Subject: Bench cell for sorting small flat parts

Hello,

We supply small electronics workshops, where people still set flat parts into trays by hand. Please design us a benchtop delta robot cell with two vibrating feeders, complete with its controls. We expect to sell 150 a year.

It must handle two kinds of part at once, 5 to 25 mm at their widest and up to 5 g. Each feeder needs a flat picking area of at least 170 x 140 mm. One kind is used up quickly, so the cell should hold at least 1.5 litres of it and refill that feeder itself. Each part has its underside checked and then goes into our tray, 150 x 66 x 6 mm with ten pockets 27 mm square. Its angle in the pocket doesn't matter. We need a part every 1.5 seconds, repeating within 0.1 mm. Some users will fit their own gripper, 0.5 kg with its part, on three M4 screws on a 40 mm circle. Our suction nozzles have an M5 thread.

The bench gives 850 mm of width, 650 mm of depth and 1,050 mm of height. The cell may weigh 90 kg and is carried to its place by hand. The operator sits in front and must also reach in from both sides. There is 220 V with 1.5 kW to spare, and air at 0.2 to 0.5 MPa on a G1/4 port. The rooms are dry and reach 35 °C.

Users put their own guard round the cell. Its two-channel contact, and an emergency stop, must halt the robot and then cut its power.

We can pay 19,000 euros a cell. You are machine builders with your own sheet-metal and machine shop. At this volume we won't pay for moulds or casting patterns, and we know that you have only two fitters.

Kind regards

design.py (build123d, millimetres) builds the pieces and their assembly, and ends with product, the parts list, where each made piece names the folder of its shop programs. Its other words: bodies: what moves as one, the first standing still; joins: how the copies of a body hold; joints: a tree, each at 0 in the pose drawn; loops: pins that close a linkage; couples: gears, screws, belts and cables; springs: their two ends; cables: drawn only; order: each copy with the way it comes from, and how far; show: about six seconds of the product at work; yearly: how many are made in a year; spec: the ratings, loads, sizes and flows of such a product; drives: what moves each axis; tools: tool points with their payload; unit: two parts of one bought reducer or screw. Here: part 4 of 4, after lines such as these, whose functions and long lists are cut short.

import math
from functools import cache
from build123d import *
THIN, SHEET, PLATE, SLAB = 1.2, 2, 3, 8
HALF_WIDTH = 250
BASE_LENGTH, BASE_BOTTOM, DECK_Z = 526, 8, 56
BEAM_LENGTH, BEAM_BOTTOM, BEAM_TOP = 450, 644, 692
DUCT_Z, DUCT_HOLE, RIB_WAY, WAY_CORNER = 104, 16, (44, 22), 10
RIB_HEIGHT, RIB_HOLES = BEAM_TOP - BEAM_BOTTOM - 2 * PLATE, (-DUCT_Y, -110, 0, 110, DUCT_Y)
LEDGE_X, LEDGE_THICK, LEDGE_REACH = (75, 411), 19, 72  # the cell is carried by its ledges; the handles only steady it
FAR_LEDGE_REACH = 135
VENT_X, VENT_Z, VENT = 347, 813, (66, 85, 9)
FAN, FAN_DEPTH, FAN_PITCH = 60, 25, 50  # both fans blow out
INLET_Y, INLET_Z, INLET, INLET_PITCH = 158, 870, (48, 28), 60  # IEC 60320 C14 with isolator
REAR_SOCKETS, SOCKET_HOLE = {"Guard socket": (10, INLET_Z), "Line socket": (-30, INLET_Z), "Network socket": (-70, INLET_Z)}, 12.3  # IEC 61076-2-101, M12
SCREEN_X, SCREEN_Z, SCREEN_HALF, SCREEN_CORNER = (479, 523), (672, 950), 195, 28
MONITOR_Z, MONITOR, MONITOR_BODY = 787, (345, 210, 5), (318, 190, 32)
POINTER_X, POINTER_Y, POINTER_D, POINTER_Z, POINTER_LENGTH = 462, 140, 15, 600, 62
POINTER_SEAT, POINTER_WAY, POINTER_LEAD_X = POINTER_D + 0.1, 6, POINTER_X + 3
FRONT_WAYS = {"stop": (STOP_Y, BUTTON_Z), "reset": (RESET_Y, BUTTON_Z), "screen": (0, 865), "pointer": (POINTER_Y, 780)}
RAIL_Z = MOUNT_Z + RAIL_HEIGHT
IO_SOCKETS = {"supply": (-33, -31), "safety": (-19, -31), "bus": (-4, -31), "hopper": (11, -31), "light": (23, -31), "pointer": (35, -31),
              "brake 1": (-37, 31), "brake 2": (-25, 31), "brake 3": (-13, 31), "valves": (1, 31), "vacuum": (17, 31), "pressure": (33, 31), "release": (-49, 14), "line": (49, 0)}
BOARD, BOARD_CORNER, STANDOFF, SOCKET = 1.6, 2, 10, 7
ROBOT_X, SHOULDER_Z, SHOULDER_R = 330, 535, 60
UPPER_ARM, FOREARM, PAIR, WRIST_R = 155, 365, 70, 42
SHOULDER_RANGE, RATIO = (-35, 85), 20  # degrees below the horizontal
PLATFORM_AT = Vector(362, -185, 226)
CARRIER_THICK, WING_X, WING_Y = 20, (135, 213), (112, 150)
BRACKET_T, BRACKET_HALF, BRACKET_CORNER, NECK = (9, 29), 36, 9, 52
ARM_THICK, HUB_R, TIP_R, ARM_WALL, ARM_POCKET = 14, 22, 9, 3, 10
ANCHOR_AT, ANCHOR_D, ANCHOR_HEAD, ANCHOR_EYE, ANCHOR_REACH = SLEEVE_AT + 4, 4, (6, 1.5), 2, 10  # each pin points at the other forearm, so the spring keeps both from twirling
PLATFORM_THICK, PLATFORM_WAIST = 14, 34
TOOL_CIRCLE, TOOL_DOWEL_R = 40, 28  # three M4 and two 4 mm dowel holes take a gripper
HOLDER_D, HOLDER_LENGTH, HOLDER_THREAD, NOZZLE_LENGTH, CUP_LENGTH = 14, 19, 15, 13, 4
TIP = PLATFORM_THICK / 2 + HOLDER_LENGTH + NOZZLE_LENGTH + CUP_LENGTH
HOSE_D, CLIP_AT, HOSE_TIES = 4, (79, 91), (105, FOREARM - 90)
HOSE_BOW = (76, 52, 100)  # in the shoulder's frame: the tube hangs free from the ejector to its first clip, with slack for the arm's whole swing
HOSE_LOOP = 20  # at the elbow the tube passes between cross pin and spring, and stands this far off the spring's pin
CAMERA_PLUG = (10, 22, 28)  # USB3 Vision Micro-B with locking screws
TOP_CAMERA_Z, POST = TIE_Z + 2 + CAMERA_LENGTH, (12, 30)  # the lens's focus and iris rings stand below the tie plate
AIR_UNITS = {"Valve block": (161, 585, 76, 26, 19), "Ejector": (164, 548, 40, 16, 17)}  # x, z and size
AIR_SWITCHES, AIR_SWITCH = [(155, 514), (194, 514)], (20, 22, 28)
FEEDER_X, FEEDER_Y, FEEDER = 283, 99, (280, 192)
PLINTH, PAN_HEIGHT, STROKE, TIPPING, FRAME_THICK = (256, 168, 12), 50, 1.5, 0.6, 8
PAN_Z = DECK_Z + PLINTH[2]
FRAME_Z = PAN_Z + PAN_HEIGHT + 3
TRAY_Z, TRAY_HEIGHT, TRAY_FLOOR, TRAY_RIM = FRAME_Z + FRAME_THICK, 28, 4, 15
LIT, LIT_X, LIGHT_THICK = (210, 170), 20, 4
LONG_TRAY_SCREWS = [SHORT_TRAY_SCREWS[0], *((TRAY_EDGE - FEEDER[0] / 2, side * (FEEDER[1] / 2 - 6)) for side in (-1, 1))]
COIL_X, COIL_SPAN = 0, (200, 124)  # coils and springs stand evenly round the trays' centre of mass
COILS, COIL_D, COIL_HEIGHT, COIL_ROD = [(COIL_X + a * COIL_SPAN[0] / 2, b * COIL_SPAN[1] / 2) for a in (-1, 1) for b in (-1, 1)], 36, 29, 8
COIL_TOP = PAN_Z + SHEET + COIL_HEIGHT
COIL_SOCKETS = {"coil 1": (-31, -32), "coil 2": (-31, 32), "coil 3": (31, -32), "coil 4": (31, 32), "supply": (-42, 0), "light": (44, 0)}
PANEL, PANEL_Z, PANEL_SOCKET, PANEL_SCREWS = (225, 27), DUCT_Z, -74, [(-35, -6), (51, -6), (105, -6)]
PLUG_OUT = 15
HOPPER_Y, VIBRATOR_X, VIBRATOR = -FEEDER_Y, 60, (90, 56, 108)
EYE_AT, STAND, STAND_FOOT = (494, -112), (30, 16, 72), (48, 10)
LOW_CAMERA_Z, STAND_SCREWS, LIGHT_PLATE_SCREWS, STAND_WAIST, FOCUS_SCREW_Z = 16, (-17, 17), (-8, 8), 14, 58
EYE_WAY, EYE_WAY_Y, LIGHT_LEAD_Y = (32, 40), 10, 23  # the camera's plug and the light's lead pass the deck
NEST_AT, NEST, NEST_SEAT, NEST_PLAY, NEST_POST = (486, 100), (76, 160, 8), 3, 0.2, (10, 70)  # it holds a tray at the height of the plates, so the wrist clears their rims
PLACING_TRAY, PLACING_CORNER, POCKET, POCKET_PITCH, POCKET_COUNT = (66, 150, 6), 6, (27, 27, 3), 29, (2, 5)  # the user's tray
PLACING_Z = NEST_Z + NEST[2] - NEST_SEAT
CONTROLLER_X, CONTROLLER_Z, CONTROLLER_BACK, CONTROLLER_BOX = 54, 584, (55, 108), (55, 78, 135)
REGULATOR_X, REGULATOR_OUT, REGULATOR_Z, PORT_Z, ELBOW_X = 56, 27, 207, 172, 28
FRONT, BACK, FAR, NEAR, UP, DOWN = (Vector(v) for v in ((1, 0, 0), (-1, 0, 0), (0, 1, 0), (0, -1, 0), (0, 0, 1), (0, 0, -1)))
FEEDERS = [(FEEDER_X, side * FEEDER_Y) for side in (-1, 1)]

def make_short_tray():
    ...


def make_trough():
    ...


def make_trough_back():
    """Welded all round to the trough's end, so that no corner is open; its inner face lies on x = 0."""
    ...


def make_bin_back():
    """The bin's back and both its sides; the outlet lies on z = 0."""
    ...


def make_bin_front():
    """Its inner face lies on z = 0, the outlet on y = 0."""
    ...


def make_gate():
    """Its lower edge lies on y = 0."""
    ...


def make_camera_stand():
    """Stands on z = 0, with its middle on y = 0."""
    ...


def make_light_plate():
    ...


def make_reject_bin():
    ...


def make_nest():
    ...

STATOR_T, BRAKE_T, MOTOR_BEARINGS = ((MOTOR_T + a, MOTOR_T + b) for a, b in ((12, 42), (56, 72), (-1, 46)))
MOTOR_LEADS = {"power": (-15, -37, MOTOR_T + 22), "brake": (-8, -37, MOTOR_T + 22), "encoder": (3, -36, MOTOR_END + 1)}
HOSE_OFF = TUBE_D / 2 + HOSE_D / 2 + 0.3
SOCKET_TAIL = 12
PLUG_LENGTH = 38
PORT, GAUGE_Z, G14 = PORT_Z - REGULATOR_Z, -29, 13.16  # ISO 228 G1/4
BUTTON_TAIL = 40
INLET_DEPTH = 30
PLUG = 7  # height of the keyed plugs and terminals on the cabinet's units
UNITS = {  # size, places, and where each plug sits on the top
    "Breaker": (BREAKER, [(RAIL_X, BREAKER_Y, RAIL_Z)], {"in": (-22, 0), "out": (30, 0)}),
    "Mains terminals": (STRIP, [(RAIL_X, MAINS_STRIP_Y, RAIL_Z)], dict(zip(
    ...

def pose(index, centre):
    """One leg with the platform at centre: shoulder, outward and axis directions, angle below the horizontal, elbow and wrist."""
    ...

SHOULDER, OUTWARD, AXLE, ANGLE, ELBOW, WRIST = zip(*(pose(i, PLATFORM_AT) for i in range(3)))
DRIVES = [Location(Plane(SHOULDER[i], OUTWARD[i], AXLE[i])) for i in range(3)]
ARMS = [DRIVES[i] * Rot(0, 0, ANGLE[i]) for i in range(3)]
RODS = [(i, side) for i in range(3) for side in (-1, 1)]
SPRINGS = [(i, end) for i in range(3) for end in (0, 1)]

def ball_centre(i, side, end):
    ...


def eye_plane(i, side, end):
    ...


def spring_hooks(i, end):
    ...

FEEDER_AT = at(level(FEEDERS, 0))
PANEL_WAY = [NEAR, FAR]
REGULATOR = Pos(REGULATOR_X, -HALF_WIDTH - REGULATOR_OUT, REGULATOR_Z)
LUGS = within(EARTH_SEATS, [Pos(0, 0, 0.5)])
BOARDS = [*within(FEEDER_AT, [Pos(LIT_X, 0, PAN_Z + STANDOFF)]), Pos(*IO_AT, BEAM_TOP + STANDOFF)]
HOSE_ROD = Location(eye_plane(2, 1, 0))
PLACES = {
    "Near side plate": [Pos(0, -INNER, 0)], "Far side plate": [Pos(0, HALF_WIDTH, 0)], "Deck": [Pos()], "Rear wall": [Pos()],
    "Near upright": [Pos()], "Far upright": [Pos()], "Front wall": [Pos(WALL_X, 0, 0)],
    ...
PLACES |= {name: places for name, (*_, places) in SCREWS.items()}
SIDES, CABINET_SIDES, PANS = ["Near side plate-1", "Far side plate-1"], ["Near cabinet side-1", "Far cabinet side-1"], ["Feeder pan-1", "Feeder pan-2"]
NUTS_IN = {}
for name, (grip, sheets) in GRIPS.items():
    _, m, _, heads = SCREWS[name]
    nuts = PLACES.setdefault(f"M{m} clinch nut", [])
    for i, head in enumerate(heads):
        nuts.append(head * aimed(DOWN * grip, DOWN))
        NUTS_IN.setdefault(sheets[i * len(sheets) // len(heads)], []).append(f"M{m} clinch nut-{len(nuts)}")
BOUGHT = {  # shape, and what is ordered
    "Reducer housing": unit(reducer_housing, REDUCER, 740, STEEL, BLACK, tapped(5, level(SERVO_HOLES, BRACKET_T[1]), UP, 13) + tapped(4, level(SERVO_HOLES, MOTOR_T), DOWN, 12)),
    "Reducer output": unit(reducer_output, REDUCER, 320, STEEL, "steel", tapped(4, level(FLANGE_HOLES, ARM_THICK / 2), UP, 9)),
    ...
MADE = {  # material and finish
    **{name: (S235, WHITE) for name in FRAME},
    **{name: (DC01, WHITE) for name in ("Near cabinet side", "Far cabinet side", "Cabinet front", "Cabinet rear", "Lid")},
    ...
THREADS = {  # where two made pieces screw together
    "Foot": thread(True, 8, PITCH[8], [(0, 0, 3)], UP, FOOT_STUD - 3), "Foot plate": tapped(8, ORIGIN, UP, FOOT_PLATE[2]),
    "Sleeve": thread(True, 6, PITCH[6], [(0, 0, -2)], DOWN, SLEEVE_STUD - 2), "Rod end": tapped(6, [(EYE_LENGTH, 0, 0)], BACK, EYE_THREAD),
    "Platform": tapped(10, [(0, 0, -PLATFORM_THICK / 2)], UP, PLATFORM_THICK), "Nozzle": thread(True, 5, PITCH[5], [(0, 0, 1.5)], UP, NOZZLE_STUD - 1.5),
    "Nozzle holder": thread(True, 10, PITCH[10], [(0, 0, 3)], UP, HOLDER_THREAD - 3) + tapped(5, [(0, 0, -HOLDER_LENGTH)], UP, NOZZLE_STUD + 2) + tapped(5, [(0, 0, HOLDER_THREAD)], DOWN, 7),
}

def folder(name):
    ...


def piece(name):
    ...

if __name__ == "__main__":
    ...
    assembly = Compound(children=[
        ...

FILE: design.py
        PLACES["Short tray"][0] * make_short_tray(),  # Short tray-1
        *[place * piece("Tray spring") for place in PLACES["Tray spring"]],  # Tray spring
        PLACES["Trough"][0] * make_trough(),  # Trough-1
        PLACES["Trough back"][0] * make_trough_back(),  # Trough back-1
        PLACES["Bin front"][0] * make_bin_front(),  # Bin front-1
        PLACES["Bin back"][0] * make_bin_back(),  # Bin back-1
        PLACES["Gate"][0] * make_gate(),  # Gate-1
        PLACES["Camera stand"][0] * make_camera_stand(),  # Camera stand-1
        PLACES["Light plate"][0] * make_light_plate(),  # Light plate-1
        PLACES["Reject bin"][0] * make_reject_bin(),  # Reject bin-1
        PLACES["Nest"][0] * make_nest(),  # Nest-1
        *[place * piece("Reducer housing") for place in PLACES["Reducer housing"]],  # Reducer housing
        *[place * piece("Output seal") for place in PLACES["Output seal"]],  # Output seal
        *[place * piece("Reducer input") for place in PLACES["Reducer input"]],  # Reducer input
        *[place * piece("Motor housing") for place in PLACES["Motor housing"]],  # Motor housing
        *[place * piece("Motor stator") for place in PLACES["Motor stator"]],  # Motor stator
        *[place * piece("Motor rotor") for place in PLACES["Motor rotor"]],  # Motor rotor
        *[place * piece("Front rotor bearing") for place in PLACES["Front rotor bearing"]],  # Front rotor bearing
        *[place * piece("Rear rotor bearing") for place in PLACES["Rear rotor bearing"]],  # Rear rotor bearing
        *[place * piece("Brake") for place in PLACES["Brake"]],  # Brake
        *[place * piece("Encoder") for place in PLACES["Encoder"]],  # Encoder
        *[place * piece("Encoder cover") for place in PLACES["Encoder cover"]],  # Encoder cover
        *[place * piece("Reducer output") for place in PLACES["Reducer output"]],  # Reducer output
        *[place * piece("Output bearing") for place in PLACES["Output bearing"]],  # Output bearing
        *[place * piece("Bumper") for place in PLACES["Bumper"]],  # Bumper
        *[place * piece("Bumper pin") for place in PLACES["Bumper pin"]],  # Bumper pin
        *[place * piece("Jam nut") for place in PLACES["Jam nut"]],  # Jam nut
        *[place * piece("Forearm tube") for place in PLACES["Forearm tube"]],  # Forearm tube
        *[place * piece("Hose tie") for place in PLACES["Hose tie"]],  # Hose tie
        *[place * piece("Hose clip") for place in PLACES["Hose clip"]],  # Hose clip
        PLACES["Suction cup"][0] * piece("Suction cup"),  # Suction cup-1
        PLACES["Nozzle seal"][0] * piece("Nozzle seal"),  # Nozzle seal-1
        PLACES["Nozzle fitting"][0] * piece("Nozzle fitting"),  # Nozzle fitting-1
        PLACES["Top camera"][0] * piece("Top camera"),  # Top camera-1
        PLACES["Low camera"][0] * piece("Low camera"),  # Low camera-1
        *[place * piece("Lens") for place in PLACES["Lens"]],  # Lens
        PLACES["Ring light"][0] * piece("Ring light"),  # Ring light-1
        PLACES["Ring diffuser"][0] * piece("Ring diffuser"),  # Ring diffuser-1
        PLACES["Pointer"][0] * piece("Pointer"),  # Pointer-1
        PLACES["Vibrator"][0] * piece("Vibrator"),  # Vibrator-1
        *[place * piece("Nest post") for place in PLACES["Nest post"]],  # Nest post
        PLACES["Placing tray"][0] * piece("Placing tray"),  # Placing tray-1
        *[place * piece("Coil case") for place in PLACES["Coil case"]],  # Coil case
        *[place * piece("Coil plunger") for place in PLACES["Coil plunger"]],  # Coil plunger
        *[place * piece("Backlight") for place in PLACES["Backlight"]],  # Backlight
        *[place * piece("Light pad") for place in PLACES["Light pad"]],  # Light pad
        *[place * piece("Socket nut") for place in PLACES["Socket nut"]],  # Socket nut
        *[place * piece("Feeder socket") for place in PLACES["Feeder socket"]],  # Feeder socket
        *[place * piece("Feeder plug") for place in PLACES["Feeder plug"]],  # Feeder plug
        PLACES["Regulator body"][0] * piece("Regulator body"),  # Regulator body-1
        PLACES["Regulator nut"][0] * piece("Regulator nut"),  # Regulator nut-1
        PLACES["Filter bowl"][0] * piece("Filter bowl"),  # Filter bowl-1
        PLACES["Filter element"][0] * piece("Filter element"),  # Filter element-1
        PLACES["Drain cock"][0] * piece("Drain cock"),  # Drain cock-1
        PLACES["Gauge dial"][0] * piece("Gauge dial"),  # Gauge dial-1
        PLACES["Air inlet"][0] * piece("Air inlet"),  # Air inlet-1
        PLACES["Air elbow"][0] * piece("Air elbow"),  # Air elbow-1
        PLACES["Valve block"][0] * piece("Valve block"),  # Valve block-1
        PLACES["Ejector"][0] * piece("Ejector"),  # Ejector-1
        *[place * piece("Air switch") for place in PLACES["Air switch"]],  # Air switch
        PLACES["Controller case"][0] * piece("Controller case"),  # Controller case-1
        PLACES["Controller keypad"][0] * piece("Controller keypad"),  # Controller keypad-1
        PLACES["Controller display"][0] * piece("Controller display"),  # Controller display-1
        PLACES["Controller keys"][0] * piece("Controller keys"),  # Controller keys-1
        PLACES["Controller sockets"][0] * piece("Controller sockets"),  # Controller sockets-1
        PLACES["Controller terminal"][0] * piece("Controller terminal"),  # Controller terminal-1
        PLACES["Monitor"][0] * piece("Monitor"),  # Monitor-1
        PLACES["Touch glass"][0] * piece("Touch glass"),  # Touch glass-1
        PLACES["Stop body"][0] * piece("Stop body"),  # Stop body-1
        PLACES["Stop collar"][0] * piece("Stop collar"),  # Stop collar-1
        PLACES["Stop mushroom"][0] * piece("Stop mushroom"),  # Stop mushroom-1
        PLACES["Reset body"][0] * piece("Reset body"),  # Reset body-1
        PLACES["Reset cap"][0] * piece("Reset cap"),  # Reset cap-1
        *[place * piece("Button nut") for place in PLACES["Button nut"]],  # Button nut
        *[place * piece("Fan") for place in PLACES["Fan"]],  # Fan
        PLACES["Mains inlet"][0] * piece("Mains inlet"),  # Mains inlet-1
        PLACES["Guard socket"][0] * piece("Guard socket"),  # Guard socket-1
        PLACES["Line socket"][0] * piece("Line socket"),  # Line socket-1
        PLACES["Network socket"][0] * piece("Network socket"),  # Network socket-1
        *[place * piece("Cabinet nut") for place in PLACES["Cabinet nut"]],  # Cabinet nut
        PLACES["Intake filter"][0] * piece("Intake filter"),  # Intake filter-1
        PLACES["Filter magnet"][0] * piece("Filter magnet"),  # Filter magnet-1
        PLACES["Rail"][0] * piece("Rail"),  # Rail-1
        PLACES["Breaker"][0] * piece("Breaker"),  # Breaker-1
        PLACES["Mains terminals"][0] * piece("Mains terminals"),  # Mains terminals-1
        PLACES["Contactor"][0] * piece("Contactor"),  # Contactor-1
        PLACES["Safety relay"][0] * piece("Safety relay"),  # Safety relay-1
        *[place * piece("Power supply") for place in PLACES["Power supply"]],  # Power supply
        PLACES["DC terminals"][0] * piece("DC terminals"),  # DC terminals-1
        *[place * piece("Servo drive") for place in PLACES["Servo drive"]],  # Servo drive
        PLACES["Computer"][0] * piece("Computer"),  # Computer-1
        PLACES["Mains filter"][0] * piece("Mains filter"),  # Mains filter-1
        *[place * piece("Earth stud") for place in PLACES["Earth stud"]],  # Earth stud
        *[place * piece("Earth washer") for place in PLACES["Earth washer"]],  # Earth washer
        *[place * piece("Earth lug") for place in PLACES["Earth lug"]],  # Earth lug
        *[place * piece("Earth nut") for place in PLACES["Earth nut"]],  # Earth nut
        *[place * piece("Standoff") for place in PLACES["Standoff"]],  # Standoff
        *[place * piece("Cover post") for place in PLACES["Cover post"]],  # Cover post
        *[place * piece("Screen insert") for place in PLACES["Screen insert"]],  # Screen insert
        *[place * piece("Carrier dowel") for place in PLACES["Carrier dowel"]],  # Carrier dowel
        *[place * piece("Bracket dowel") for place in PLACES["Bracket dowel"]],  # Bracket dowel
        *[place * piece("Arm dowel") for place in PLACES["Arm dowel"]],  # Arm dowel
        *[place * piece("Grommet") for place in PLACES["Grommet"]],  # Grommet
        PLACES["Air grommet"][0] * piece("Air grommet"),  # Air grommet-1
        PLACES["Deck grommet"][0] * piece("Deck grommet"),  # Deck grommet-1
        *[place * piece("Cabinet grommet") for place in PLACES["Cabinet grommet"]],  # Cabinet grommet
        *[place * piece("Cable bush") for place in PLACES["Cable bush"]],  # Cable bush
        *[place * piece("Duct grommet") for place in PLACES["Duct grommet"]],  # Duct grommet
        *[place * piece("Rib grommet") for place in PLACES["Rib grommet"]],  # Rib grommet
        *[place * piece("Fan screw") for place in PLACES["Fan screw"]],  # Fan screw
        *[place * piece("Ledge screw") for place in PLACES["Ledge screw"]],  # Ledge screw
        *[place * piece("Handle screw") for place in PLACES["Handle screw"]],  # Handle screw
        *[place * piece("Cover screw") for place in PLACES["Cover screw"]],  # Cover screw
        *[place * piece("Controller screw") for place in PLACES["Controller screw"]],  # Controller screw
        *[place * piece("Regulator screw") for place in PLACES["Regulator screw"]],  # Regulator screw
        *[place * piece("Vibrator screw") for place in PLACES["Vibrator screw"]],  # Vibrator screw
        *[place * piece("Trough screw") for place in PLACES["Trough screw"]],  # Trough screw
        *[place * piece("Bin screw") for place in PLACES["Bin screw"]],  # Bin screw
        *[place * piece("Gate screw") for place in PLACES["Gate screw"]],  # Gate screw
        *[place * piece("Carrier bolt") for place in PLACES["Carrier bolt"]],  # Carrier bolt
        *[place * piece("Bracket screw") for place in PLACES["Bracket screw"]],  # Bracket screw
        *[place * piece("Tie screw") for place in PLACES["Tie screw"]],  # Tie screw
        *[place * piece("Reducer screw") for place in PLACES["Reducer screw"]],  # Reducer screw
        *[place * piece("Motor screw") for place in PLACES["Motor screw"]],  # Motor screw
        *[place * piece("Clamp screw") for place in PLACES["Clamp screw"]],  # Clamp screw
        *[place * piece("Arm screw") for place in PLACES["Arm screw"]],  # Arm screw
        *[place * piece("Joint screw") for place in PLACES["Joint screw"]],  # Joint screw
        *[place * piece("Post screw") for place in PLACES["Post screw"]],  # Post screw
        *[place * piece("Top camera screw") for place in PLACES["Top camera screw"]],  # Top camera screw
        *[place * piece("Low camera screw") for place in PLACES["Low camera screw"]],  # Low camera screw
        *[place * piece("Valve plate screw") for place in PLACES["Valve plate screw"]],  # Valve plate screw
        *[place * piece("Valve screw") for place in PLACES["Valve screw"]],  # Valve screw
        *[place * piece("Manifold screw") for place in PLACES["Manifold screw"]],  # Manifold screw
        *[place * piece("Feeder screw") for place in PLACES["Feeder screw"]],  # Feeder screw
        *[place * piece("Coil screw") for place in PLACES["Coil screw"]],  # Coil screw
        *[place * piece("Frame screw") for place in PLACES["Frame screw"]],  # Frame screw
        *[place * piece("Tray screw") for place in PLACES["Tray screw"]],  # Tray screw
        *[place * piece("Board screw") for place in PLACES["Board screw"]],  # Board screw
        *[place * piece("Panel screw") for place in PLACES["Panel screw"]],  # Panel screw
        *[place * piece("Hatch screw") for place in PLACES["Hatch screw"]],  # Hatch screw
        PLACES["Focus screw"][0] * piece("Focus screw"),  # Focus screw-1
        *[place * piece("Nest screw") for place in PLACES["Nest screw"]],  # Nest screw
        *[place * piece("Nest post screw") for place in PLACES["Nest post screw"]],  # Nest post screw
        *[place * piece("Stand screw") for place in PLACES["Stand screw"]],  # Stand screw
        *[place * piece("Light plate screw") for place in PLACES["Light plate screw"]],  # Light plate screw
        *[place * piece("Ring light screw") for place in PLACES["Ring light screw"]],  # Ring light screw
        *[place * piece("Reject screw") for place in PLACES["Reject screw"]],  # Reject screw
        *[place * piece("Mount screw") for place in PLACES["Mount screw"]],  # Mount screw
        PLACES["Pointer screw"][0] * piece("Pointer screw"),  # Pointer screw-1
        *[place * piece("Cabinet screw") for place in PLACES["Cabinet screw"]],  # Cabinet screw
        *[place * piece("Plate screw") for place in PLACES["Plate screw"]],  # Plate screw
        *[place * piece("Unit screw") for place in PLACES["Unit screw"]],  # Unit screw
        *[place * piece("Rail screw") for place in PLACES["Rail screw"]],  # Rail screw
        *[place * piece("Lid screw") for place in PLACES["Lid screw"]],  # Lid screw
        *[place * piece("Screen screw") for place in PLACES["Screen screw"]],  # Screen screw
        *[place * piece("Monitor screw") for place in PLACES["Monitor screw"]],  # Monitor screw
        *[place * piece("Inlet screw") for place in PLACES["Inlet screw"]],  # Inlet screw
        *[place * piece("M5 clinch nut") for place in PLACES["M5 clinch nut"]],  # M5 clinch nut
        *[place * piece("M4 clinch nut") for place in PLACES["M4 clinch nut"]],  # M4 clinch nut
        *[place * piece("M3 clinch nut") for place in PLACES["M3 clinch nut"]],  # M3 clinch nut
    ])


# ---------------------------------------------------------------- the product
def copies(name, *which):
    """The names of a piece's copies: all, or those with the given indices."""
    return [f"{name}-{i + 1}" for i in (which or range(len(PLACES[name])))]


def share(name, index, of):
    """The copies of a piece that belong to one of several like groups."""
    count = len(PLACES[name]) // of
    return copies(name, *range(index * count, (index + 1) * count))


def shares(index, of, *names):
    return [copy for name in names for copy in share(name, index, of)]


TRAYS, TRAY_SCREWS = ["near tray", "far tray"], (copies("Tray screw")[:len(LONG_TRAY_SCREWS)], copies("Tray screw")[len(LONG_TRAY_SCREWS):])
BODIES = {"frame": copies("Deck")}
for i in range(3):
    BODIES[f"arm {i + 1}"] = shares(i, 3, "Upper arm", "Reducer output", "Arm screw", "Arm dowel") + copies("Cross pin", i) + copies("Rod end ball", 4 * i, 4 * i + 2) + copies("Joint screw", 4 * i, 4 * i + 2)
    BODIES[f"rotor {i + 1}"] = shares(i, 3, "Motor rotor", "Reducer input", "Clamp screw")
for i in range(6):
    BODIES[f"forearm {i + 1}"] = shares(i, 6, "Forearm tube", "Sleeve", "Jam nut", "Rod end", "Ball cup", "Spring pin")
BODIES["arm 3"] += copies("Hose clip")
BODIES["forearm 6"] += copies("Hose tie")
BODIES["platform"] = shares(0, 1, "Platform", "Nozzle holder", "Nozzle", "Nozzle seal", "Suction cup", "Nozzle fitting") + share("Cross pin", 1, 2) + copies("Rod end ball")[1::2] + copies("Joint screw")[1::2]
for i, (body, dish) in enumerate(zip(TRAYS, ("Long tray", "Short tray"))):
    BODIES[body] = shares(i, 2, "Tray frame", "Backlight", "Light pad", "Coil plunger", "Frame screw") + TRAY_SCREWS[i] + copies(dish)


def joined(how, these, those):
    """Joins the copies in these, in equal shares, to those."""
    return [[copy, those[i * len(those) // len(these)], how] for i, copy in enumerate(these)]


UPRIGHTS = shares(0, 1, "Near upright", "Far upright")
JOINS = [
    # the frame is MIG welded, and the seams in view are ground flush
    *([side, other, "weld"] for side in SIDES for other in shares(0, 1, "Deck", "Rear wall", "Beam floor", "Beam top")),
    *joined("weld", copies("Rib"), ["Deck-1", "Beam floor-1"]), *joined("weld", UPRIGHTS, SIDES), *joined("weld", UPRIGHTS, ["Deck-1"]),
    *joined("weld", UPRIGHTS + copies("Upper gusset") + copies("Robot pad"), ["Beam floor-1"]), *joined("weld", UPRIGHTS, ["Front wall-1"]),
    *joined("weld", UPRIGHTS, ["Rear wall-1"]), *joined("weld", copies("Front wall") + copies("Lower gusset"), ["Deck-1"]),
    *joined("weld", copies("Upper gusset"), UPRIGHTS), *joined("weld", copies("Lower gusset"), UPRIGHTS),
    *([rib, side, "weld"] for rib in copies("Rib") for side in SIDES), *joined("weld", copies("Rib", 2, 3) + copies("Beam floor"), ["Beam top-1"]),
    *joined("weld", shares(0, 1, "Deck", "Beam floor", "Beam top"), ["Rear wall-1"]),
    *joined("weld", copies("Foot plate", 0, 2, 1, 3), SIDES), *joined("weld", copies("Ledge bar"), SIDES), *([bar, rib, "weld"] for bar in copies("Ledge bar") for rib in copies("Rib", 0, 1)),
    # the cabinet is spot welded, the bin and the trough TIG welded
    *([side, other, "weld"] for side in CABINET_SIDES for other in ("Cabinet front-1", "Cabinet rear-1")), ["Bin back-1", "Bin front-1", "weld"], ["Trough back-1", "Trough-1", "weld"],
    # epoxy in the sleeves, retaining compound on the spring pins; pads and clips are self-adhesive
    *joined("glue", copies("Sleeve"), copies("Forearm tube")), *joined("glue", copies("Spring pin"), copies("Sleeve")), ["Touch glass-1", "Monitor-1", "glue"],
    ["Intake filter-1", "Filter magnet-1", "glue"],
    *joined("glue", copies("Foot pad"), copies("Foot")), *joined("glue", copies("Light pad"), copies("Tray frame")), *joined("glue", copies("Hose clip"), ["Upper arm-3"]),
    *joined("tie", copies("Hose tie"), ["Forearm tube-6"]), ["Reject bin-1", "Deck-1", "rests"], ["Placing tray-1", "Nest-1", "rests"], ["Filter magnet-1", "Cabinet rear-1", "magnet"],
    *joined("press", copies("Ball cup"), copies("Rod end")),
    *joined("press", copies("Cross pin"), copies("Upper arm") + 3 * copies("Platform")), ["Suction cup-1", "Nozzle-1", "press"], *joined("press", copies("Cable bush"), ["Carrier plate-1"]),
    *joined("press", copies("Carrier dowel") + copies("Bracket dowel"), ["Carrier plate-1"]), *joined("press", copies("Arm dowel"), copies("Reducer output")),
    # nuts, studs and standoffs are clinched, the screen's inserts melted in
    *([nut, sheet, "press"] for sheet, nuts in NUTS_IN.items() for nut in nuts), *joined("press", copies("Earth stud"), ["Mounting plate-1", "Cabinet rear-1", "Beam top-1", "Lid-1"]),
    *joined("press", copies("Standoff"), copies("Feeder pan") + copies("Mounting plate")), *joined("press", copies("Cover post"), ["Rear wall-1"]),
    *joined("press", copies("Screen insert"), ["Screen housing-1"]),
    *joined("snap", copies("Grommet"), UPRIGHTS + UPRIGHTS[:1]), ["Air grommet-1", "Near side plate-1", "snap"], *joined("snap", copies("Rib grommet"), copies("Rib", 0, 1, 2)),
    *joined("snap", copies("Duct grommet"), 2 * ["Beam floor-1"] + 2 * ["Beam top-1"] + ["Deck-1"]), ["Deck grommet-1", "Deck-1", "snap"], *joined("snap", copies("Cabinet grommet"), ["Cabinet front-1"]),
    *joined("clamp", copies("Reducer input"), copies("Motor rotor")),
    *joined("snap", [copy for name, (_, places, _) in UNITS.items() if places[0][2] == RAIL_Z for copy in copies(name)], ["Rail-1"]),
]

JOINTS = [
    # A shoulder nears the ends of its range only as the other two move with it; alone it would run the platform into the column or a rod end to its limit.
    # The controller keeps the platform in the work space and the rod ends within 45 of their 48 degrees
    *({"name": f"shoulder {i + 1}", "type": "hinge", "on": "frame", "moves": f"arm {i + 1}", "at": SHOULDER[i], "axis": AXLE[i], "range": [round(end - ANGLE[i], 1) for end in SHOULDER_RANGE]} for i in range(3)),
    *({"name": f"motor {i + 1}", "type": "hinge", "on": "frame", "moves": f"rotor {i + 1}", "at": SHOULDER[i] + AXLE[i] * STATOR_T[0], "axis": AXLE[i]} for i in range(3)),
    *({"name": f"elbow {n + 1}", "type": "ball", "on": f"arm {i + 1}", "moves": f"forearm {n + 1}", "at": ball_centre(i, side, 0), "axis": AXLE[i]} for n, (i, side) in enumerate(RODS)),
    {"name": "wrist", "type": "ball", "on": "forearm 1", "moves": "platform", "at": ball_centre(0, -1, 1), "axis": AXLE[0]},
    # in phase the coils lift a tray and flip the parts; out of phase they tip it, which walks them along. It tips sideways too
    *({"name": f"{body} shake", "type": "turn-slide", "on": "frame", "moves": body, "at": [x + COIL_X, y, COIL_TOP], "axis": UP, "about": FAR,
       "range": {"slide": [-STROKE, STROKE], "turn": [-TIPPING, TIPPING]}} for body, (x, y) in zip(TRAYS, FEEDERS)),
]


# Order of assembly
def put(these, way, travel=40):
    return {"put": copies(these) if isinstance(these, str) else these, "from": way, "travel": travel}


def along(these, *path):
    return {"put": copies(these) if isinstance(these, str) else these, "path": list(path)}


def way_of(copy):
    name, _, number = copy.rpartition("-")
    return Plane(PLACES[name][int(number) - 1]).z_dir


def drive_in(these, travel=40):
    """Steps that bring copies in along their own axes; those that share a direction go together."""
    ways = {}
    for copy in copies(these) if isinstance(these, str) else these:
        ways.setdefault(tuple(round(v, 5) + 0 for v in way_of(copy)), []).append(copy)
    return [put(same, way, travel) for way, same in ways.items()]


def group(name, first, *steps):
    return {"group": name, "steps": [{"put": copies(first) if isinstance(first, str) else first}, *steps]}


def clinch(sheet):
    return drive_in(NUTS_IN[sheet], 12)


def earthing(stud):
    return [step for name in ("Earth washer", "Earth lug", "Earth nut") for step in drive_in(copies(name, stud))]


def frame_steps():
    """Nuts and studs go into the single sheets. The beam is welded first and its pad milled; the frame is then welded and coated, and only then gets its grommets."""
    return [
        {"put": copies("Deck")}, *clinch("Deck-1"), put(copies("Rib", 0, 1), DOWN, 60), put("Ledge bar", DOWN, 60),
        *(step for side, way in zip(SIDES, (NEAR, FAR)) for step in (group(f"clinched {side}", [side], *clinch(side)), put([f"@clinched {side}"], way))),
        group("rear wall", "Rear wall", put("Cover post", FRONT)), put(["@rear wall"], BACK), put("Foot plate", DOWN),
        put(UPRIGHTS, FRONT, 420), put("Front wall", FRONT, 420), put("Lower gusset", FRONT, 420),
        group("beam", "Beam floor", put(copies("Rib", 2, 3), UP, 60), put("Robot pad", DOWN)), put(["@beam"], UP, 70),
        put("Upper gusset", FRONT, 420), group("beam top", "Beam top", *clinch("Beam top-1"), put(copies("Earth stud", 2), DOWN)), put(["@beam top"], UP),
        put("Foot", DOWN), put("Foot pad", DOWN), put("Near ledge", NEAR), put("Far ledge", FAR), *drive_in("Ledge screw"),
        put(copies("Handle", 0), NEAR), put(copies("Handle", 1), FAR), *drive_in("Handle screw"), *earthing(2),
        put(copies("Grommet", 0, 1), FRONT, 420), along(copies("Grommet", 2), FAR * 40, UP * 100, BACK * 100), *drive_in("Air grommet"), *drive_in("Deck grommet"),
        *(along(copies("Duct grommet", i), UP * 15, way * 80, UP * 60) for i, way in enumerate((FAR, NEAR))), *drive_in(copies("Duct grommet", 2, 3, 4), 60),
        along(copies("Rib grommet", 0, 1), BACK * 10, DOWN * 60), along(copies("Rib grommet", 2), BACK * 10, UP * 60),
    ]

def hopper_steps():
    return [
        along("Vibrator", UP * 90, BACK * 130), along("Vibrator screw", UP * 150, BACK * 130), group("trough", "Trough", put("Trough back", BACK)), put(["@trough"], BACK, 180), *drive_in("Trough screw"),
        group("bin front", "Bin front", *clinch("Bin front-1")),
        group("bin", "Bin back", *clinch("Bin back-1"), put(["@bin front"], FRONT), *drive_in("Gate"), *drive_in("Gate screw")), along(["@bin"], UP * 160, FRONT * 500), *drive_in("Bin screw"),
    ]


def ball_steps(i, end):
    """The two balls on the cross pin at one end of a leg."""
    return [step for name in ("Rod end ball", "Joint screw") for step in drive_in(copies(name, 4 * i + end, 4 * i + end + 2))]


def bumper_step(n, travel):
    return put(copies("Bumper", n) + copies("Bumper pin", n), way_of(f"Bumper-{n + 1}"), travel)


def arm_group(i):
    """The pin is pressed into the loose arm, so no press load passes the reducer."""
    return group(f"arm {i + 1}", copies("Upper arm", i), put(copies("Cross pin", i), -AXLE[i], 50), *ball_steps(i, 0), *([put("Hose clip", AXLE[i])] if i == 2 else []))


def drive_group(i):
    axle = AXLE[i]
    return group(f"drive {i + 1}", share("Drive bracket", i, 3),
                 put(shares(i, 3, "Reducer housing", "Reducer output", "Reducer input", "Output bearing", "Output seal"), axle), *drive_in(share("Reducer screw", i, 3)),
                 put(shares(i, 3, "Motor housing", "Motor stator", "Motor rotor", "Front rotor bearing", "Rear rotor bearing", "Brake", "Encoder", "Encoder cover"), axle),
                 *drive_in(share("Motor screw", i, 3), 110), *drive_in(share("Clamp screw", i, 3), 50), bumper_step(i, 40), put(copies("Arm dowel", i), -axle), put([f"@arm {i + 1}"], -axle, 50),
                 *drive_in(share("Arm screw", i, 3)))


def robot_steps():
    return [
        *(arm_group(i) for i in range(3)), *(drive_group(i) for i in range(3)),
        group("top camera", "Camera post", put("Top camera", FRONT), *drive_in("Top camera screw"), put(copies("Lens", 0), DOWN)),
        *linkage_groups(),
        group("valves", "Valve plate", put(shares(0, 1, "Valve block", "Ejector", "Air switch"), FAR), *drive_in("Valve screw"), *drive_in("Manifold screw")),
        group("robot", "Carrier plate", put("Carrier dowel", UP), put("Bracket dowel", DOWN), put("Cable bush", DOWN), put(["@top camera"], DOWN), *drive_in("Post screw"),
              *(step for i in range(3) for step in (put([f"@drive {i + 1}"], DOWN, 150), *drive_in(share("Bracket screw", i, 3)))),
              put("Tie plate", DOWN, 120), *drive_in("Tie screw", 120), *(bumper_step(3 + i, 120) for i in range(3)), put(["@valves"], DOWN, 130), *drive_in("Valve plate screw"),
              *linkage_steps()),
        along(["@robot"], DOWN * 10, FRONT * 450), *drive_in("Carrier bolt", 180),
        put("Pointer mount", FRONT), *drive_in("Mount screw"), put("Pointer", UP, 100), *drive_in("Pointer screw"),
    ]


def feeder_steps(i):
    """The coils are screwed down last, centred on their rods by shims that are then pulled out."""
    mine = lambda *names: shares(i, 2, *names)
    return [
        group(f"feeder {i + 1}", mine("Feeder pan"), *clinch(f"Feeder pan-{i + 1}"), put(share("Standoff", i, 3), DOWN), put(("Feeder panel", "Far feeder panel")[i], PANEL_WAY[i]), *drive_in(mine("Panel screw")),
              put(mine("Feeder socket"), PANEL_WAY[i]), *drive_in(mine("Socket nut")), put(mine("Coil board"), UP, 60), *drive_in(share("Board screw", i, 3), 60),
              put(mine("Coil case", "Coil plunger"), UP, 60), put(mine("Tray spring"), UP), put(mine("Tray frame"), UP), *drive_in(mine("Frame screw")), *drive_in(mine("Coil screw")),
              put(mine("Light pad"), UP), *drive_in(mine("Feeder hatch")), *drive_in(mine("Hatch screw"))),
        *(along(these, UP * 12, FRONT * 400) for these in (mine("Plinth"), [f"@feeder {i + 1}"])), *drive_in(mine("Feeder screw"), 90), along(mine("Backlight"), UP * 30, FRONT * 400),
        along(("Long tray", "Short tray")[i], UP * 5, FRONT * 400), *drive_in(TRAY_SCREWS[i]), along(mine("Feeder plug"), PANEL_WAY[i] * 12, FRONT * 380),
    ]


def fitting_steps():
    return [
        group("low camera", "Camera stand", put("Low camera", FAR), *drive_in("Low camera screw"), put(copies("Lens", 1), UP), *drive_in("Focus screw"), put("Light plate", UP), *drive_in("Light plate screw"),
              put(shares(0, 1, "Ring light", "Ring diffuser"), UP), *drive_in("Ring light screw", 90)),
        along(["@low camera"], UP * 20, FRONT * 90), *drive_in("Stand screw", 60), *drive_in("Reject screw"), along("Reject bin", UP * 10, FRONT * 80),
        group("nest", "Nest", put("Nest post", DOWN), *drive_in("Nest screw")), put(["@nest"], FRONT, 90), *drive_in("Nest post screw", 60), along("Placing tray", UP * 10, FRONT * 90),
        put(shares(0, 1, "Controller case", "Controller keypad", "Controller display", "Controller keys", "Controller sockets", "Controller terminal"), NEAR), *drive_in("Controller screw", 150),
        put("Regulator bracket", NEAR), *drive_in("Regulator screw"),
        group("regulator", shares(0, 1, "Regulator body", "Gauge dial", "Filter bowl", "Filter element", "Drain cock"), put("Air inlet", BACK), put("Air elbow", FRONT)),
        along(["@regulator"], DOWN * 42, NEAR * 100), put("Regulator nut", UP, 50),
    ]


def linkage_groups():
    """The platform and the six forearms. Each eye is turned square to its spring pin and locked with the jam nut; the tubes are then bonded in one jig, on master balls."""
    groups = [group("platform", "Platform", *(put(copies("Cross pin", 3 + i), -AXLE[i], 50) for i in range(3)), *(step for i in range(3) for step in ball_steps(i, 1)),
                    put("Nozzle holder", DOWN), put("Nozzle seal", DOWN), put("Nozzle", DOWN), put("Suction cup", DOWN), put("Nozzle fitting", UP))]
    for n, (i, side) in enumerate(RODS):
        ends = [(2 * n + end, eye_plane(i, side, end)) for end in (0, 1)]
        groups += [group(f"eye {k + 1}", copies("Rod end", k), put(copies("Ball cup", k), -eye.z_dir)) for k, eye in ends]
        groups += [group(f"end {k + 1}", copies("Sleeve", k), put(copies("Spring pin", k), eye.z_dir), put(copies("Jam nut", k), -eye.x_dir), put([f"@eye {k + 1}"], -eye.x_dir)) for k, eye in ends]
        groups.append(group(f"forearm {n + 1}", copies("Forearm tube", n), *(put([f"@end {k + 1}"], -eye.x_dir) for k, eye in ends)))
    return groups


def linkage_steps():
    """The cups are pushed onto the fixed balls, which centre them, and the springs are hooked in."""
    steps = []
    for n, (i, side) in enumerate(RODS):
        eye = eye_plane(i, side, 0)
        steps += [along([f"@forearm {n + 1}"], eye.z_dir * 16, OUTWARD[i] * 400), *([along(["@platform"], eye.z_dir * -16, eye.x_dir * 100)] if n == 0 else [])]
    for n, (i, end) in enumerate(SPRINGS):
        eye = eye_plane(i, 1, end)
        steps.append(along(copies("Forearm spring", n), eye.x_dir * (FOREARM / 2 - ANCHOR_AT), eye.y_dir * 20, AXLE[i] * 400))
    return steps + [{"put": copies("Hose tie"), "in_place": "tied"}]


def cabinet_steps():
    on_rail = [name for name, (_, places, _) in UNITS.items() if places[0][2] == RAIL_Z]
    return [
        group("electrics", "Mounting plate", *clinch("Mounting plate-1"), put(share("Standoff", 2, 3) + copies("Earth stud", 0), DOWN), *earthing(0),
              put("Rail", UP), *drive_in("Rail screw"), put(shares(0, 1, *(name for name in UNITS if name not in on_rail)), UP), *drive_in("Unit screw", 150),
              put("IO board", UP, 150), *drive_in(share("Board screw", 2, 3), 150), put(shares(0, 1, *on_rail), UP, 150)),
        put(["@electrics"], UP), *drive_in("Plate screw", 150),
        group("screen", "Screen housing", *drive_in("Screen insert"), put(shares(0, 1, "Monitor", "Touch glass"), FRONT), *drive_in("Monitor screw", 60),
              put(shares(0, 1, "Stop body", "Stop collar", "Stop mushroom"), FRONT, 50), put(shares(0, 1, "Reset body", "Reset cap"), FRONT, 50), put("Button nut", BACK, 60), put("Screen spacer", BACK)),
        *(group(f"clinched {sheet}", [sheet], *clinch(sheet)) for sheet in CABINET_SIDES + ["Cabinet front-1"]),
        group("lid", "Lid", put(copies("Earth stud", 3), UP), *earthing(3)),
        group("cabinet", "Cabinet rear", *clinch("Cabinet rear-1"), put(copies("Earth stud", 1), BACK),
              *(put([f"@clinched {side}"], way, 60) for side, way in zip(CABINET_SIDES, (NEAR, FAR))), put(["@clinched Cabinet front-1"], UP, 260), *earthing(1),
              put("Mains inlet", BACK), *drive_in("Inlet screw"), put(shares(0, 1, *REAR_SOCKETS), BACK), *drive_in("Cabinet nut"), put(shares(0, 1, "Filter magnet", "Intake filter"), BACK), *drive_in("Cabinet grommet"),
              *drive_in("Fan"), *drive_in("Vent cover"), *drive_in("Fan screw"), put(["@screen"], FRONT), *drive_in("Screen screw", 80)),
        put(["@cabinet"], UP, 180), *drive_in("Cabinet screw", 260), put(["@lid"], UP), *drive_in("Lid screw"), put("Rear cover", BACK), *drive_in("Cover screw"),
    ]


# Electrics
# Mains 220 V 7 A: inlet and isolator, 10 A breaker, filter, terminals; from there both 24 V supplies and the contactor, which feeds the drives and the hopper controller with its vibrator.
# Drives 220 V, 3 x 1.6 A rated and 5.8 A peak: contactor, servo drive, motor lead; each encoder lead returns to its drive; EtherCAT runs from the computer through all three.
# Logic 24 V 6.5 A (supply 1), 3.8 A drawn and never switched: computer 1.9 A, drives' control 0.9 A, screen 0.5 A, fans 0.25 A, safety relay and contactor 0.25 A. Both cameras take 5 V from the computer.
# Power 24 V 6.5 A (supply 2), 4.4 A drawn: IO board 1.4 A, and through a safety contact both coil boards, 1.5 A each for four voice coils and a backlight; their leads carry RS-485 too.
# IO board: three brakes (0.3 A each) through a safety contact, each released by its own drive and dropped fast by a 22 V clamp; two valves, ring light, pointer and the hopper's run signal;
#   it reads the vacuum and pressure sensors, and trades start and done with the line socket. The network socket goes to the computer.
#   The brake leads and the safety lead that feeds them have plugs of 3.96 mm pitch, all others on this board 2.5 mm.
# Stop, category 1: the button's two contacts and those of a guard on the guard socket hold the safety relay. It at once halts the drives (15 ms from full speed) and cuts the feeders,
#   and 0.2 s later drops torque enable, brakes and contactor. The yellow button resets it through the contactor's mirror contact. The encoders keep their turns without power.
#   With no guard on its socket both channels stay open, and the robot can't run.
# Earth: frame, cabinet, lid and mounting plate each have a stud and a wire of their own, each drive and the vibrator a wire; the motors and the hopper controller a core of their leads.
# Air 0.2 to 0.5 MPa: filter-regulator, suction valve, ejector, 4 mm tube along arm 3 to the nozzle; the second valve blows the part off through the same tube.
MAINS, POWER, SIGNAL, EARTH, AIR = "grey rubber", "black rubber", "black rubber", "#7cb020 rubber", "black rubber"
CORES = (("red rubber", -1.25), ("black rubber", 1.25))  # a pair of single wires in a two-pole plug
LIGHT_CORES = [(core, 2 * apart) for core, apart in CORES]  # the backlight's pair, in the outer poles of a three-pole JST XH plug that fits no coil's socket
BEND = 3.3  # diameters


def lead(d, finish, *route):
    """A cable on the frame along straight runs, with rounded corners."""
    route = [Vector(spot) for spot in route]
    ways = [(b - a).normalized() for a, b in zip(route, route[1:])]
    through = [(route[0], ways[0])]
    for corner, a, b in zip(route[1:], ways, ways[1:]):
        tangent = BEND * d * math.tan(math.radians(a.get_angle(b)) / 2)
        through += [(corner - a * tangent, a), (corner + b * tangent, b)] if tangent > 0.1 else []
    through.append((route[-1], ways[-1]))
    return {"d": d, "finish": finish, "through": [["frame", spot, way] for spot, way in through]}


def plug(name, which, copy=0):
    size, places, plugs = UNITS[name]
    return Vector(places[copy]) + Vector(*plugs[which], size[2] + PLUG)


def io_socket(which):
    return (BOARDS[2] * Pos(*IO_SOCKETS[which], BOARD + SOCKET)).position


def over(start, end, z):
    """Up from start to the height z, across, and down to end."""
    start, end = Vector(start), Vector(end)
    return [start, (start.X, start.Y, z), (end.X, end.Y, z), end]


def cabinet_leads():
    strip, dc, relay = (lambda which, name=name: plug(name, which) for name in ("Mains terminals", "DC terminals", "Safety relay"))
    drive, computer = (lambda which, i: plug("Servo drive", which, i)), (lambda which: plug("Computer", which))
    inlet, breaker = Vector(THIN + INLET_DEPTH, INLET_Y, INLET_Z), plug("Breaker", "in")
    lug = [(place * Pos(16, 0, 2.2)).position for place in LUGS]
    screen, pointer_z = Vector(SCREEN_X[1] - MONITOR_BODY[2], *FRONT_WAYS["screen"]), FRONT_WAYS["pointer"][1]
    guard, line, network = (Vector(THIN + SOCKET_TAIL, *spot) for spot in REAR_SOCKETS.values())
    from_wall = lambda start, end: [start, (end.X, start.Y, start.Z), (end.X, end.Y, start.Z), end]
    chain = lambda start, which, z: [(3, SIGNAL, a + FAR * 3, b + NEAR * 3, z) for a, b in zip([start, drive(which, 0), drive(which, 1)], [drive(which, i) for i in range(3)])]
    hops = [
        (7, MAINS, plug("Breaker", "out"), plug("Mains filter", "in"), 905), (7, MAINS, plug("Mains filter", "out"), strip("feed"), 897),
        (6, MAINS, strip("contactor"), plug("Contactor", "in"), 820), (6, MAINS, plug("Contactor", "out 4"), strip("switched"), 814),
        *((6, MAINS, plug("Contactor", f"out {i + 1}"), drive("mains", i), 862 + 8 * i) for i in range(3)),
        *((3, EARTH, strip(f"earth drive {i + 1}"), drive("earth", i), 845 + 4 * i) for i in range(3)),
        *((5, MAINS, strip(f"supply {i + 1}"), plug("Power supply", "ac", i), 850 + 7 * i) for i in range(2)),
        (4, POWER, plug("Power supply", "dc", 0), dc("logic"), 845), (4, POWER, plug("Power supply", "dc", 1), dc("power"), 838),
        (4, POWER, dc("computer"), computer("supply"), 800), (4, POWER, dc("board"), io_socket("supply"), 792), (3, POWER, dc("relay"), relay("supply"), 842),
        (4, POWER, relay("feeders"), dc("safe"), 852), (3, POWER, relay("brakes"), io_socket("safety"), 902),
        *((3, SIGNAL, relay(which), plug("Contactor", which), 838) for which in ("coil", "feedback")),
        *chain(relay("torque"), "torque", 848), *chain(relay("halt"), "halt", 853), *chain(dc("drives"), "control", 858), *chain(io_socket("release"), "release", 863),
        (5, SIGNAL, computer("net"), drive("net in", 0), 854), *((5, SIGNAL, drive("net out", i), drive("net in", i + 1), 854) for i in range(2)),
        (3, SIGNAL, computer("board"), io_socket("bus"), 785), (3, SIGNAL, computer("bus"), dc("bus"), 807),
        *((2.5, POWER, (VENT_X - 20, side * (HALF_WIDTH - 9), VENT_Z + FAN / 2), dc(f"fan {i + 1}"), 920 + 4 * i) for i, side in enumerate((-1, 1))),
    ]
    return [
        *(lead(d, finish, *over(a, b, z)) for d, finish, a, b, z in hops),
        lead(7, MAINS, inlet, (breaker.X, breaker.Y, INLET_Z), breaker), lead(3, EARTH, *from_wall(inlet + NEAR * 10, strip("earth in"))),
        lead(3, EARTH, *over(strip("earth cabinet"), lug[1], 878)), lead(3, EARTH, *over(strip("earth plate"), lug[0] + NEAR * 25, 888), lug[0]),
        lead(3, EARTH, *over(strip("earth frame"), lug[2] + FRONT * 15, 830), lug[2]),
        lead(3, EARTH, *over(strip("earth lid"), (130, 225, 0), 800)[:3], (130, 225, 890), (155, 190, 915), (185, 190, lug[3].Z), lug[3]),  # with slack to lift the lid
        *(lead(4, SIGNAL, *from_wall(Vector(SCREEN_X[1] - BUTTON_TAIL, *FRONT_WAYS[which]), relay(which))) for which in ("stop", "reset")),
        *(lead(d, SIGNAL, start, (end.X, end.Y, start.Z), end) for d, start, end in ((4, guard, relay("guard")), (5, network, computer("line")))), lead(4, SIGNAL, *from_wall(line, io_socket("line"))),
        lead(5, SIGNAL, screen + FAR * 3, *over((330, 3, 0), computer("screen"), screen.Z)[1:]),
        lead(4, POWER, screen + NEAR * 3, (420, -3, screen.Z), (330, -40, 928), *over((200, -80, 0), dc("screen"), 928)[1:]),
        lead(3, SIGNAL, (POINTER_LEAD_X, POINTER_Y, POINTER_Z + POINTER_LENGTH), (POINTER_LEAD_X, POINTER_Y, pointer_z), *over((420, POINTER_Y, 0), io_socket("pointer"), pointer_z)[1:]),
    ]


def robot_leads():
    leads = [lead(5, SIGNAL, *over((ROBOT_X, 0, TOP_CAMERA_Z + CAMERA_PLUG[2]), plug("Computer", "camera 1"), 800))]
    for i, frame in enumerate(DRIVES):
        ends = {"power": (6, (-16, 42), plug("Servo drive", "motor", i), 862 + 7 * i), "brake": (3.5, (-9, 50), io_socket(f"brake {i + 1}"), 750 + 6 * i),
                "encoder": (5, (-4, 41), plug("Servo drive", "encoder", i), 884 + 6 * i)}
        for which, (d, (x, t), end, z) in ends.items():
            start = MOTOR_LEADS[which]
            leads.append(lead(d, POWER, (frame * Pos(start)).position, *over((frame * Pos(x, start[1], t)).position, end, z)))
    return leads


def column_leads():
    wall, rib, vibrator = -HALF_WIDTH, DECK_Z - PLATE - RIB_HEIGHT / 2, Vector(VIBRATOR_X, HOPPER_Y - VIBRATOR[1] / 2, DUCT_Z)
    camera, light = Vector(*EYE_AT, DECK_Z + LOW_CAMERA_Z - CAMERA_PLUG[2]), Vector(EYE_AT[0], EYE_AT[1] + LIGHT_LEAD_Y, DECK_Z + STAND[2] + PLATE)
    tails = [(place * Pos(-PLUG_LENGTH, 0, PLUG_OUT - SHEET)).position for place in PLACES["Feeder plug"]]
    return [
        lead(6, MAINS, (46, wall, CONTROLLER_Z + 6), *over((46, -220, CONTROLLER_Z + 6), plug("Mains terminals", "hopper"), 880)),
        lead(3, SIGNAL, (60, wall, CONTROLLER_Z + 6), *over((60, -222, CONTROLLER_Z + 6), io_socket("hopper"), 858)),
        lead(6, MAINS, (VIBRATOR_X, wall, CONTROLLER_Z - 8), (VIBRATOR_X, -220, CONTROLLER_Z - 8), (VIBRATOR_X, -220, DUCT_Z + 2), vibrator + UP * 2),
        lead(3, EARTH, *over(plug("Mains terminals", "earth hopper"), (VIBRATOR_X - 7, -212, 520), 868), (VIBRATOR_X, -229, 400), (VIBRATOR_X, -229, DUCT_Z - 4), vibrator + DOWN * 4),
        *(lead(5, POWER, tail, *over((98, tail.Y, tail.Z), plug("DC terminals", f"feeder {i + 1}"), (790, 913)[i])) for i, tail in enumerate(tails)),
        lead(5, SIGNAL, camera, (camera.X, camera.Y, rib - 5), (34, camera.Y, rib - 5), *over((34, -208, rib - 5), plug("Computer", "camera 2"), 900)),
        lead(3, POWER, light, (light.X, light.Y, rib), (400, -100, rib), (72, -100, rib), *over((72, -205, rib), io_socket("light"), 850)),
    ]


def feeder_leads(i):
    frame, side = FEEDER_AT[i], (-1, 1)[i]
    here = lambda *spots: [(frame * Pos(spot)).position for spot in spots]
    top = PAN_Z + STANDOFF + BOARD + SOCKET
    socket = {which: (LIT_X + x, y, top) for which, (x, y) in COIL_SOCKETS.items()}
    light = here(socket["light"], (LIT_X + 10, 0, PANEL_Z), (LIT_X - 30, 0, TRAY_Z - LIGHT_THICK))  # long enough to lift the backlight out
    return [
        lead(4, POWER, *here((PANEL_SOCKET, side * (FEEDER[1] / 2 + SHEET - SOCKET_TAIL), PANEL_Z), (PANEL_SOCKET, 0, PANEL_Z), (socket["supply"][0], 0, PANEL_Z), socket["supply"])),
        *(lead(1.5, core, *here(*over(Vector(socket[f"coil {n + 1}"]) + FRONT * apart, (x - math.copysign(14, x - COIL_X) + apart, y, COIL_TOP), 110)))
          for n, (x, y) in enumerate(COILS) for core, apart in CORES),
        *({"d": 1.5, "finish": core, "through": [[body, spot + FAR * apart, way] for body, spot, way in zip(("frame", "frame", TRAYS[i]), light, (UP, BACK, UP))]} for core, apart in LIGHT_CORES),
    ]


def air_leads():
    (x, z, _, high, _), (ejector_x, ejector_z, ejector_long, ejector_high, _) = AIR_UNITS.values()
    y, beam, switch_top = WING_Y[1] + 10, (BEAM_BOTTOM + BEAM_TOP) / 2, AIR_SWITCHES[0][1] + AIR_SWITCH[1] / 2
    feed = REGULATOR_X + ELBOW_X
    to_board = lambda start, lane, which: lead(3, SIGNAL, start, (*start[:2], beam), (222, 120 - 5 * lane, beam), (262, 120 - 5 * lane, beam), *over((350 + 8 * lane, 66, beam), io_socket(which), 768 + 4 * lane)[:])
    on = lambda frame, spot, way: [(frame * Pos(spot)).position, (Rot(frame.orientation) * Pos(way)).position]
    hose = [["frame", (ejector_x + ejector_long / 2, y, ejector_z), FRONT], ["frame", *on(DRIVES[2], HOSE_BOW, DOWN)],
            ["arm 3", *on(ARMS[2], (56, 0, BRACKET_T[1]), DOWN)], *(["arm 3", *on(ARMS[2], (run, 0, ARM_THICK / 2 + 4), FRONT)] for run in (CLIP_AT[0] - 6, CLIP_AT[1] + 6)),
            ["arm 3", *on(ARMS[2], (UPPER_ARM - HOSE_LOOP, HOSE_D / 2, ARM_THICK / 2 + 6), FRONT.rotate(Axis.Z, 25))],
            ["forearm 6", *on(HOSE_ROD, (ANCHOR_AT, -HOSE_LOOP, -HOSE_LOOP), FRONT)],
            *(["forearm 6", *on(HOSE_ROD, (run, 0, -HOSE_OFF), FRONT)] for run in (HOSE_TIES[0] - 4, HOSE_TIES[1] + 4)),
            ["platform", PLATFORM_AT + OUTWARD[2] * 25 + UP * 55, -OUTWARD[2]], ["platform", PLATFORM_AT + UP * (HOLDER_THREAD + 14 - PLATFORM_THICK / 2), DOWN]]
    return [
        lead(6, AIR, (feed, -HALF_WIDTH - REGULATOR_OUT + 16, PORT_Z), (feed, -220, PORT_Z), (feed, -220, beam), (feed, y, beam), (x - 9, y, beam), (x - 9, y, z + high / 2)),
        lead(6, AIR, (ejector_x, y, z - high / 2), (ejector_x, y, ejector_z + ejector_high / 2)),
        lead(4, AIR, (ejector_x + 15, y, z - high / 2), (ejector_x + 15, y, ejector_z + ejector_high / 2)),  # blow-off, into the vacuum port
        lead(4, AIR, (AIR_SWITCHES[0][0], y, ejector_z - ejector_high / 2), (AIR_SWITCHES[0][0], y, switch_top)),
        lead(4, AIR, (AIR_SWITCHES[1][0], y + 6, z - high / 2), (AIR_SWITCHES[1][0], y + 6, switch_top)),
        to_board((x + 21, y, z + high / 2), 1, "valves"), *(to_board((sx, y + 13, switch_top), lane, which) for (sx, _), lane, which in zip(AIR_SWITCHES, (2, 0), ("vacuum", "pressure"))),
        {"d": HOSE_D, "finish": AIR, "through": hose},
    ]


def tip_to(x, y, z, seconds):
    return {"move": {f"shoulder {i + 1}": round(pose(i, (x, y, z + TIP))[3] - ANGLE[i], 1) for i in range(3)}, "seconds": seconds}


PICK_Z, PLACE_Z, CARRY_Z = TRAY_Z + TRAY_FLOOR + 2, PLACING_Z + PLACING_TRAY[2] - POCKET[2] + 2, 185


def cycle(x, y, column, row):
    """Picks a part off a plate, shows it to the upward camera and sets it into a pocket of the tray in the nest."""
    pocket = [middle + (n - (count - 1) / 2) * POCKET_PITCH for middle, n, count in zip(NEST_AT, (column, row), POCKET_COUNT)]
    return [tip_to(x, y, CARRY_Z, 0.5), tip_to(x, y, PICK_Z, 0.2), tip_to(x, y, CARRY_Z, 0.2), tip_to((x + EYE_AT[0]) / 2, (y + EYE_AT[1]) / 2, CARRY_Z + 8, 0.25),
            tip_to(*EYE_AT, CARRY_Z, 0.25), {"light": True, "seconds": 0.2}, tip_to(pocket[0], 0, CARRY_Z, 0.2), tip_to(*pocket, CARRY_Z, 0.2), tip_to(*pocket, PLACE_Z, 0.2),
            tip_to(*pocket, CARRY_Z, 0.2), tip_to(400, 0, CARRY_Z + 8, 0.25)]


product = {
    "name": "Bench delta robot cell with two vibrating feeders",
    "yearly": 150,
    "pieces": {**{name: {"folder": folder(name), "material": material, "finish": finish, **({"threads": THREADS[name]} if name in THREADS else {})} for name, (material, finish) in MADE.items()},
               **{name: ordered for name, (_, ordered) in BOUGHT.items()}},
    "bodies": BODIES,
    "joins": JOINS,
    "joints": JOINTS,
    "loops": [{"between": [f"forearm {n + 1}", "platform"], "type": "ball", "at": ball_centre(i, side, 1), "axis": AXLE[i]} for n, (i, side) in enumerate(RODS) if n],
    "couples": [{"follows": f"motor {i + 1}", "drive": f"shoulder {i + 1}", "ratio": RATIO, "between": shares(i, 3, "Reducer input", "Reducer output"), "unit": True} for i in range(3)],
    "springs": [*({"copy": copy, "from": [f"forearm {2 * i + 1}", spring_hooks(i, end)[0]], "to": [f"forearm {2 * i + 2}", spring_hooks(i, end)[1]]}
                  for copy, (i, end) in zip(copies("Forearm spring"), SPRINGS)),
                *({"copy": copy, "from": ["frame", place.position], "to": [TRAYS[n // len(COILS)], place.position + UP * (FRAME_Z - COIL_TOP)]}
                  for n, (copy, place) in enumerate(zip(copies("Tray spring"), PLACES["Tray spring"])))],
    "drives": [*({"joint": f"shoulder {i + 1}", "by": shares(i, 3, "Motor stator", "Motor rotor"), "rated": 12, "peak": 35, "speed": 900, "brake": True} for i in range(3)),
               # four coils of 10 N at 24 V lift and tip each tray
               *({"joint": f"{body} shake.{motion}", "with": f"{body} shake.{other}", "by": copies("Coil case", 4 * i + n) + copies("Coil plunger", 4 * i + n), "rated": rated, "peak": rated, "speed": speed}
                 for i, body in enumerate(TRAYS) for n, motion, other, rated, speed in ((0, "slide", "turn", 40, 200), (3, "turn", "slide", 4, 110)))],
    # the platform carries 0.5 kg, a gripper on its bolt circle included; the 4 mm cup that is fitted lifts parts of up to 5 g
    # for parts narrower than 5 mm, a cup with a 2 mm mouth for the same spigot is ordered with each cell and packed loose; it isn't drawn here
    "tools": [{"on": "Platform-1", "at": PLATFORM_AT + DOWN * TIP, "payload_kg": 0.5}],
    "cables": cabinet_leads() + robot_leads() + column_leads() + feeder_leads(0) + feeder_leads(1) + air_leads(),
    "order": frame_steps() + hopper_steps() + feeder_steps(1) + feeder_steps(0) + fitting_steps() + robot_steps() + cabinet_steps(),
    "show": [*({"move": {f"{body} shake.{motion}": sign * reach for body in TRAYS}, "seconds": 0.1} for motion, reach in (("turn", TIPPING), ("slide", STROKE)) for sign in (1, -1, 0)),
             *cycle(207, -110, 1, 4), *cycle(300, 110, 0, 0), tip_to(420, -110, CARRY_Z + 8, 0.3), {"move": {f"shoulder {i + 1}": 0 for i in range(3)}, "seconds": 0.3}],
    "spec": {"size": [550, 770, 950], "grams": 75000, "volts": 220, "watts": 1500, "mates": [["Regulator body-1", "G1/4"], ["Nozzle holder-1", "M5"], ["Platform-1", f"PCD {TOOL_CIRCLE}"]],
             # each ledge may take the cell's whole weight when it is carried
             "loads": [{"on": f"{name} ledge-1", "newtons": 750, "way": UP, "at": [sum(LEDGE_X) / 2, side * (HALF_WIDTH + reach - 10), DECK_Z - LEDGE_THICK]}
                       for name, side, reach in (("Near", -1, LEDGE_REACH), ("Far", 1, FAR_LEDGE_REACH))],
             # the nozzle's passage carries a vacuum of up to 0.8 bar
             "flows": [{"of": "air", "bar": 0.8, "in": PLATFORM_AT + DOWN * (TIP - NOZZLE_LENGTH), "out": PLATFORM_AT + UP * (HOLDER_THREAD - 3), "bore": 1.2},
                       {"of": "air", "bar": 5, "in": (REGULATOR * Pos(-20, 0, PORT)).position, "out": (REGULATOR * Pos(ELBOW_X - 4, 0, PORT)).position, "bore": 3.5}]},
}
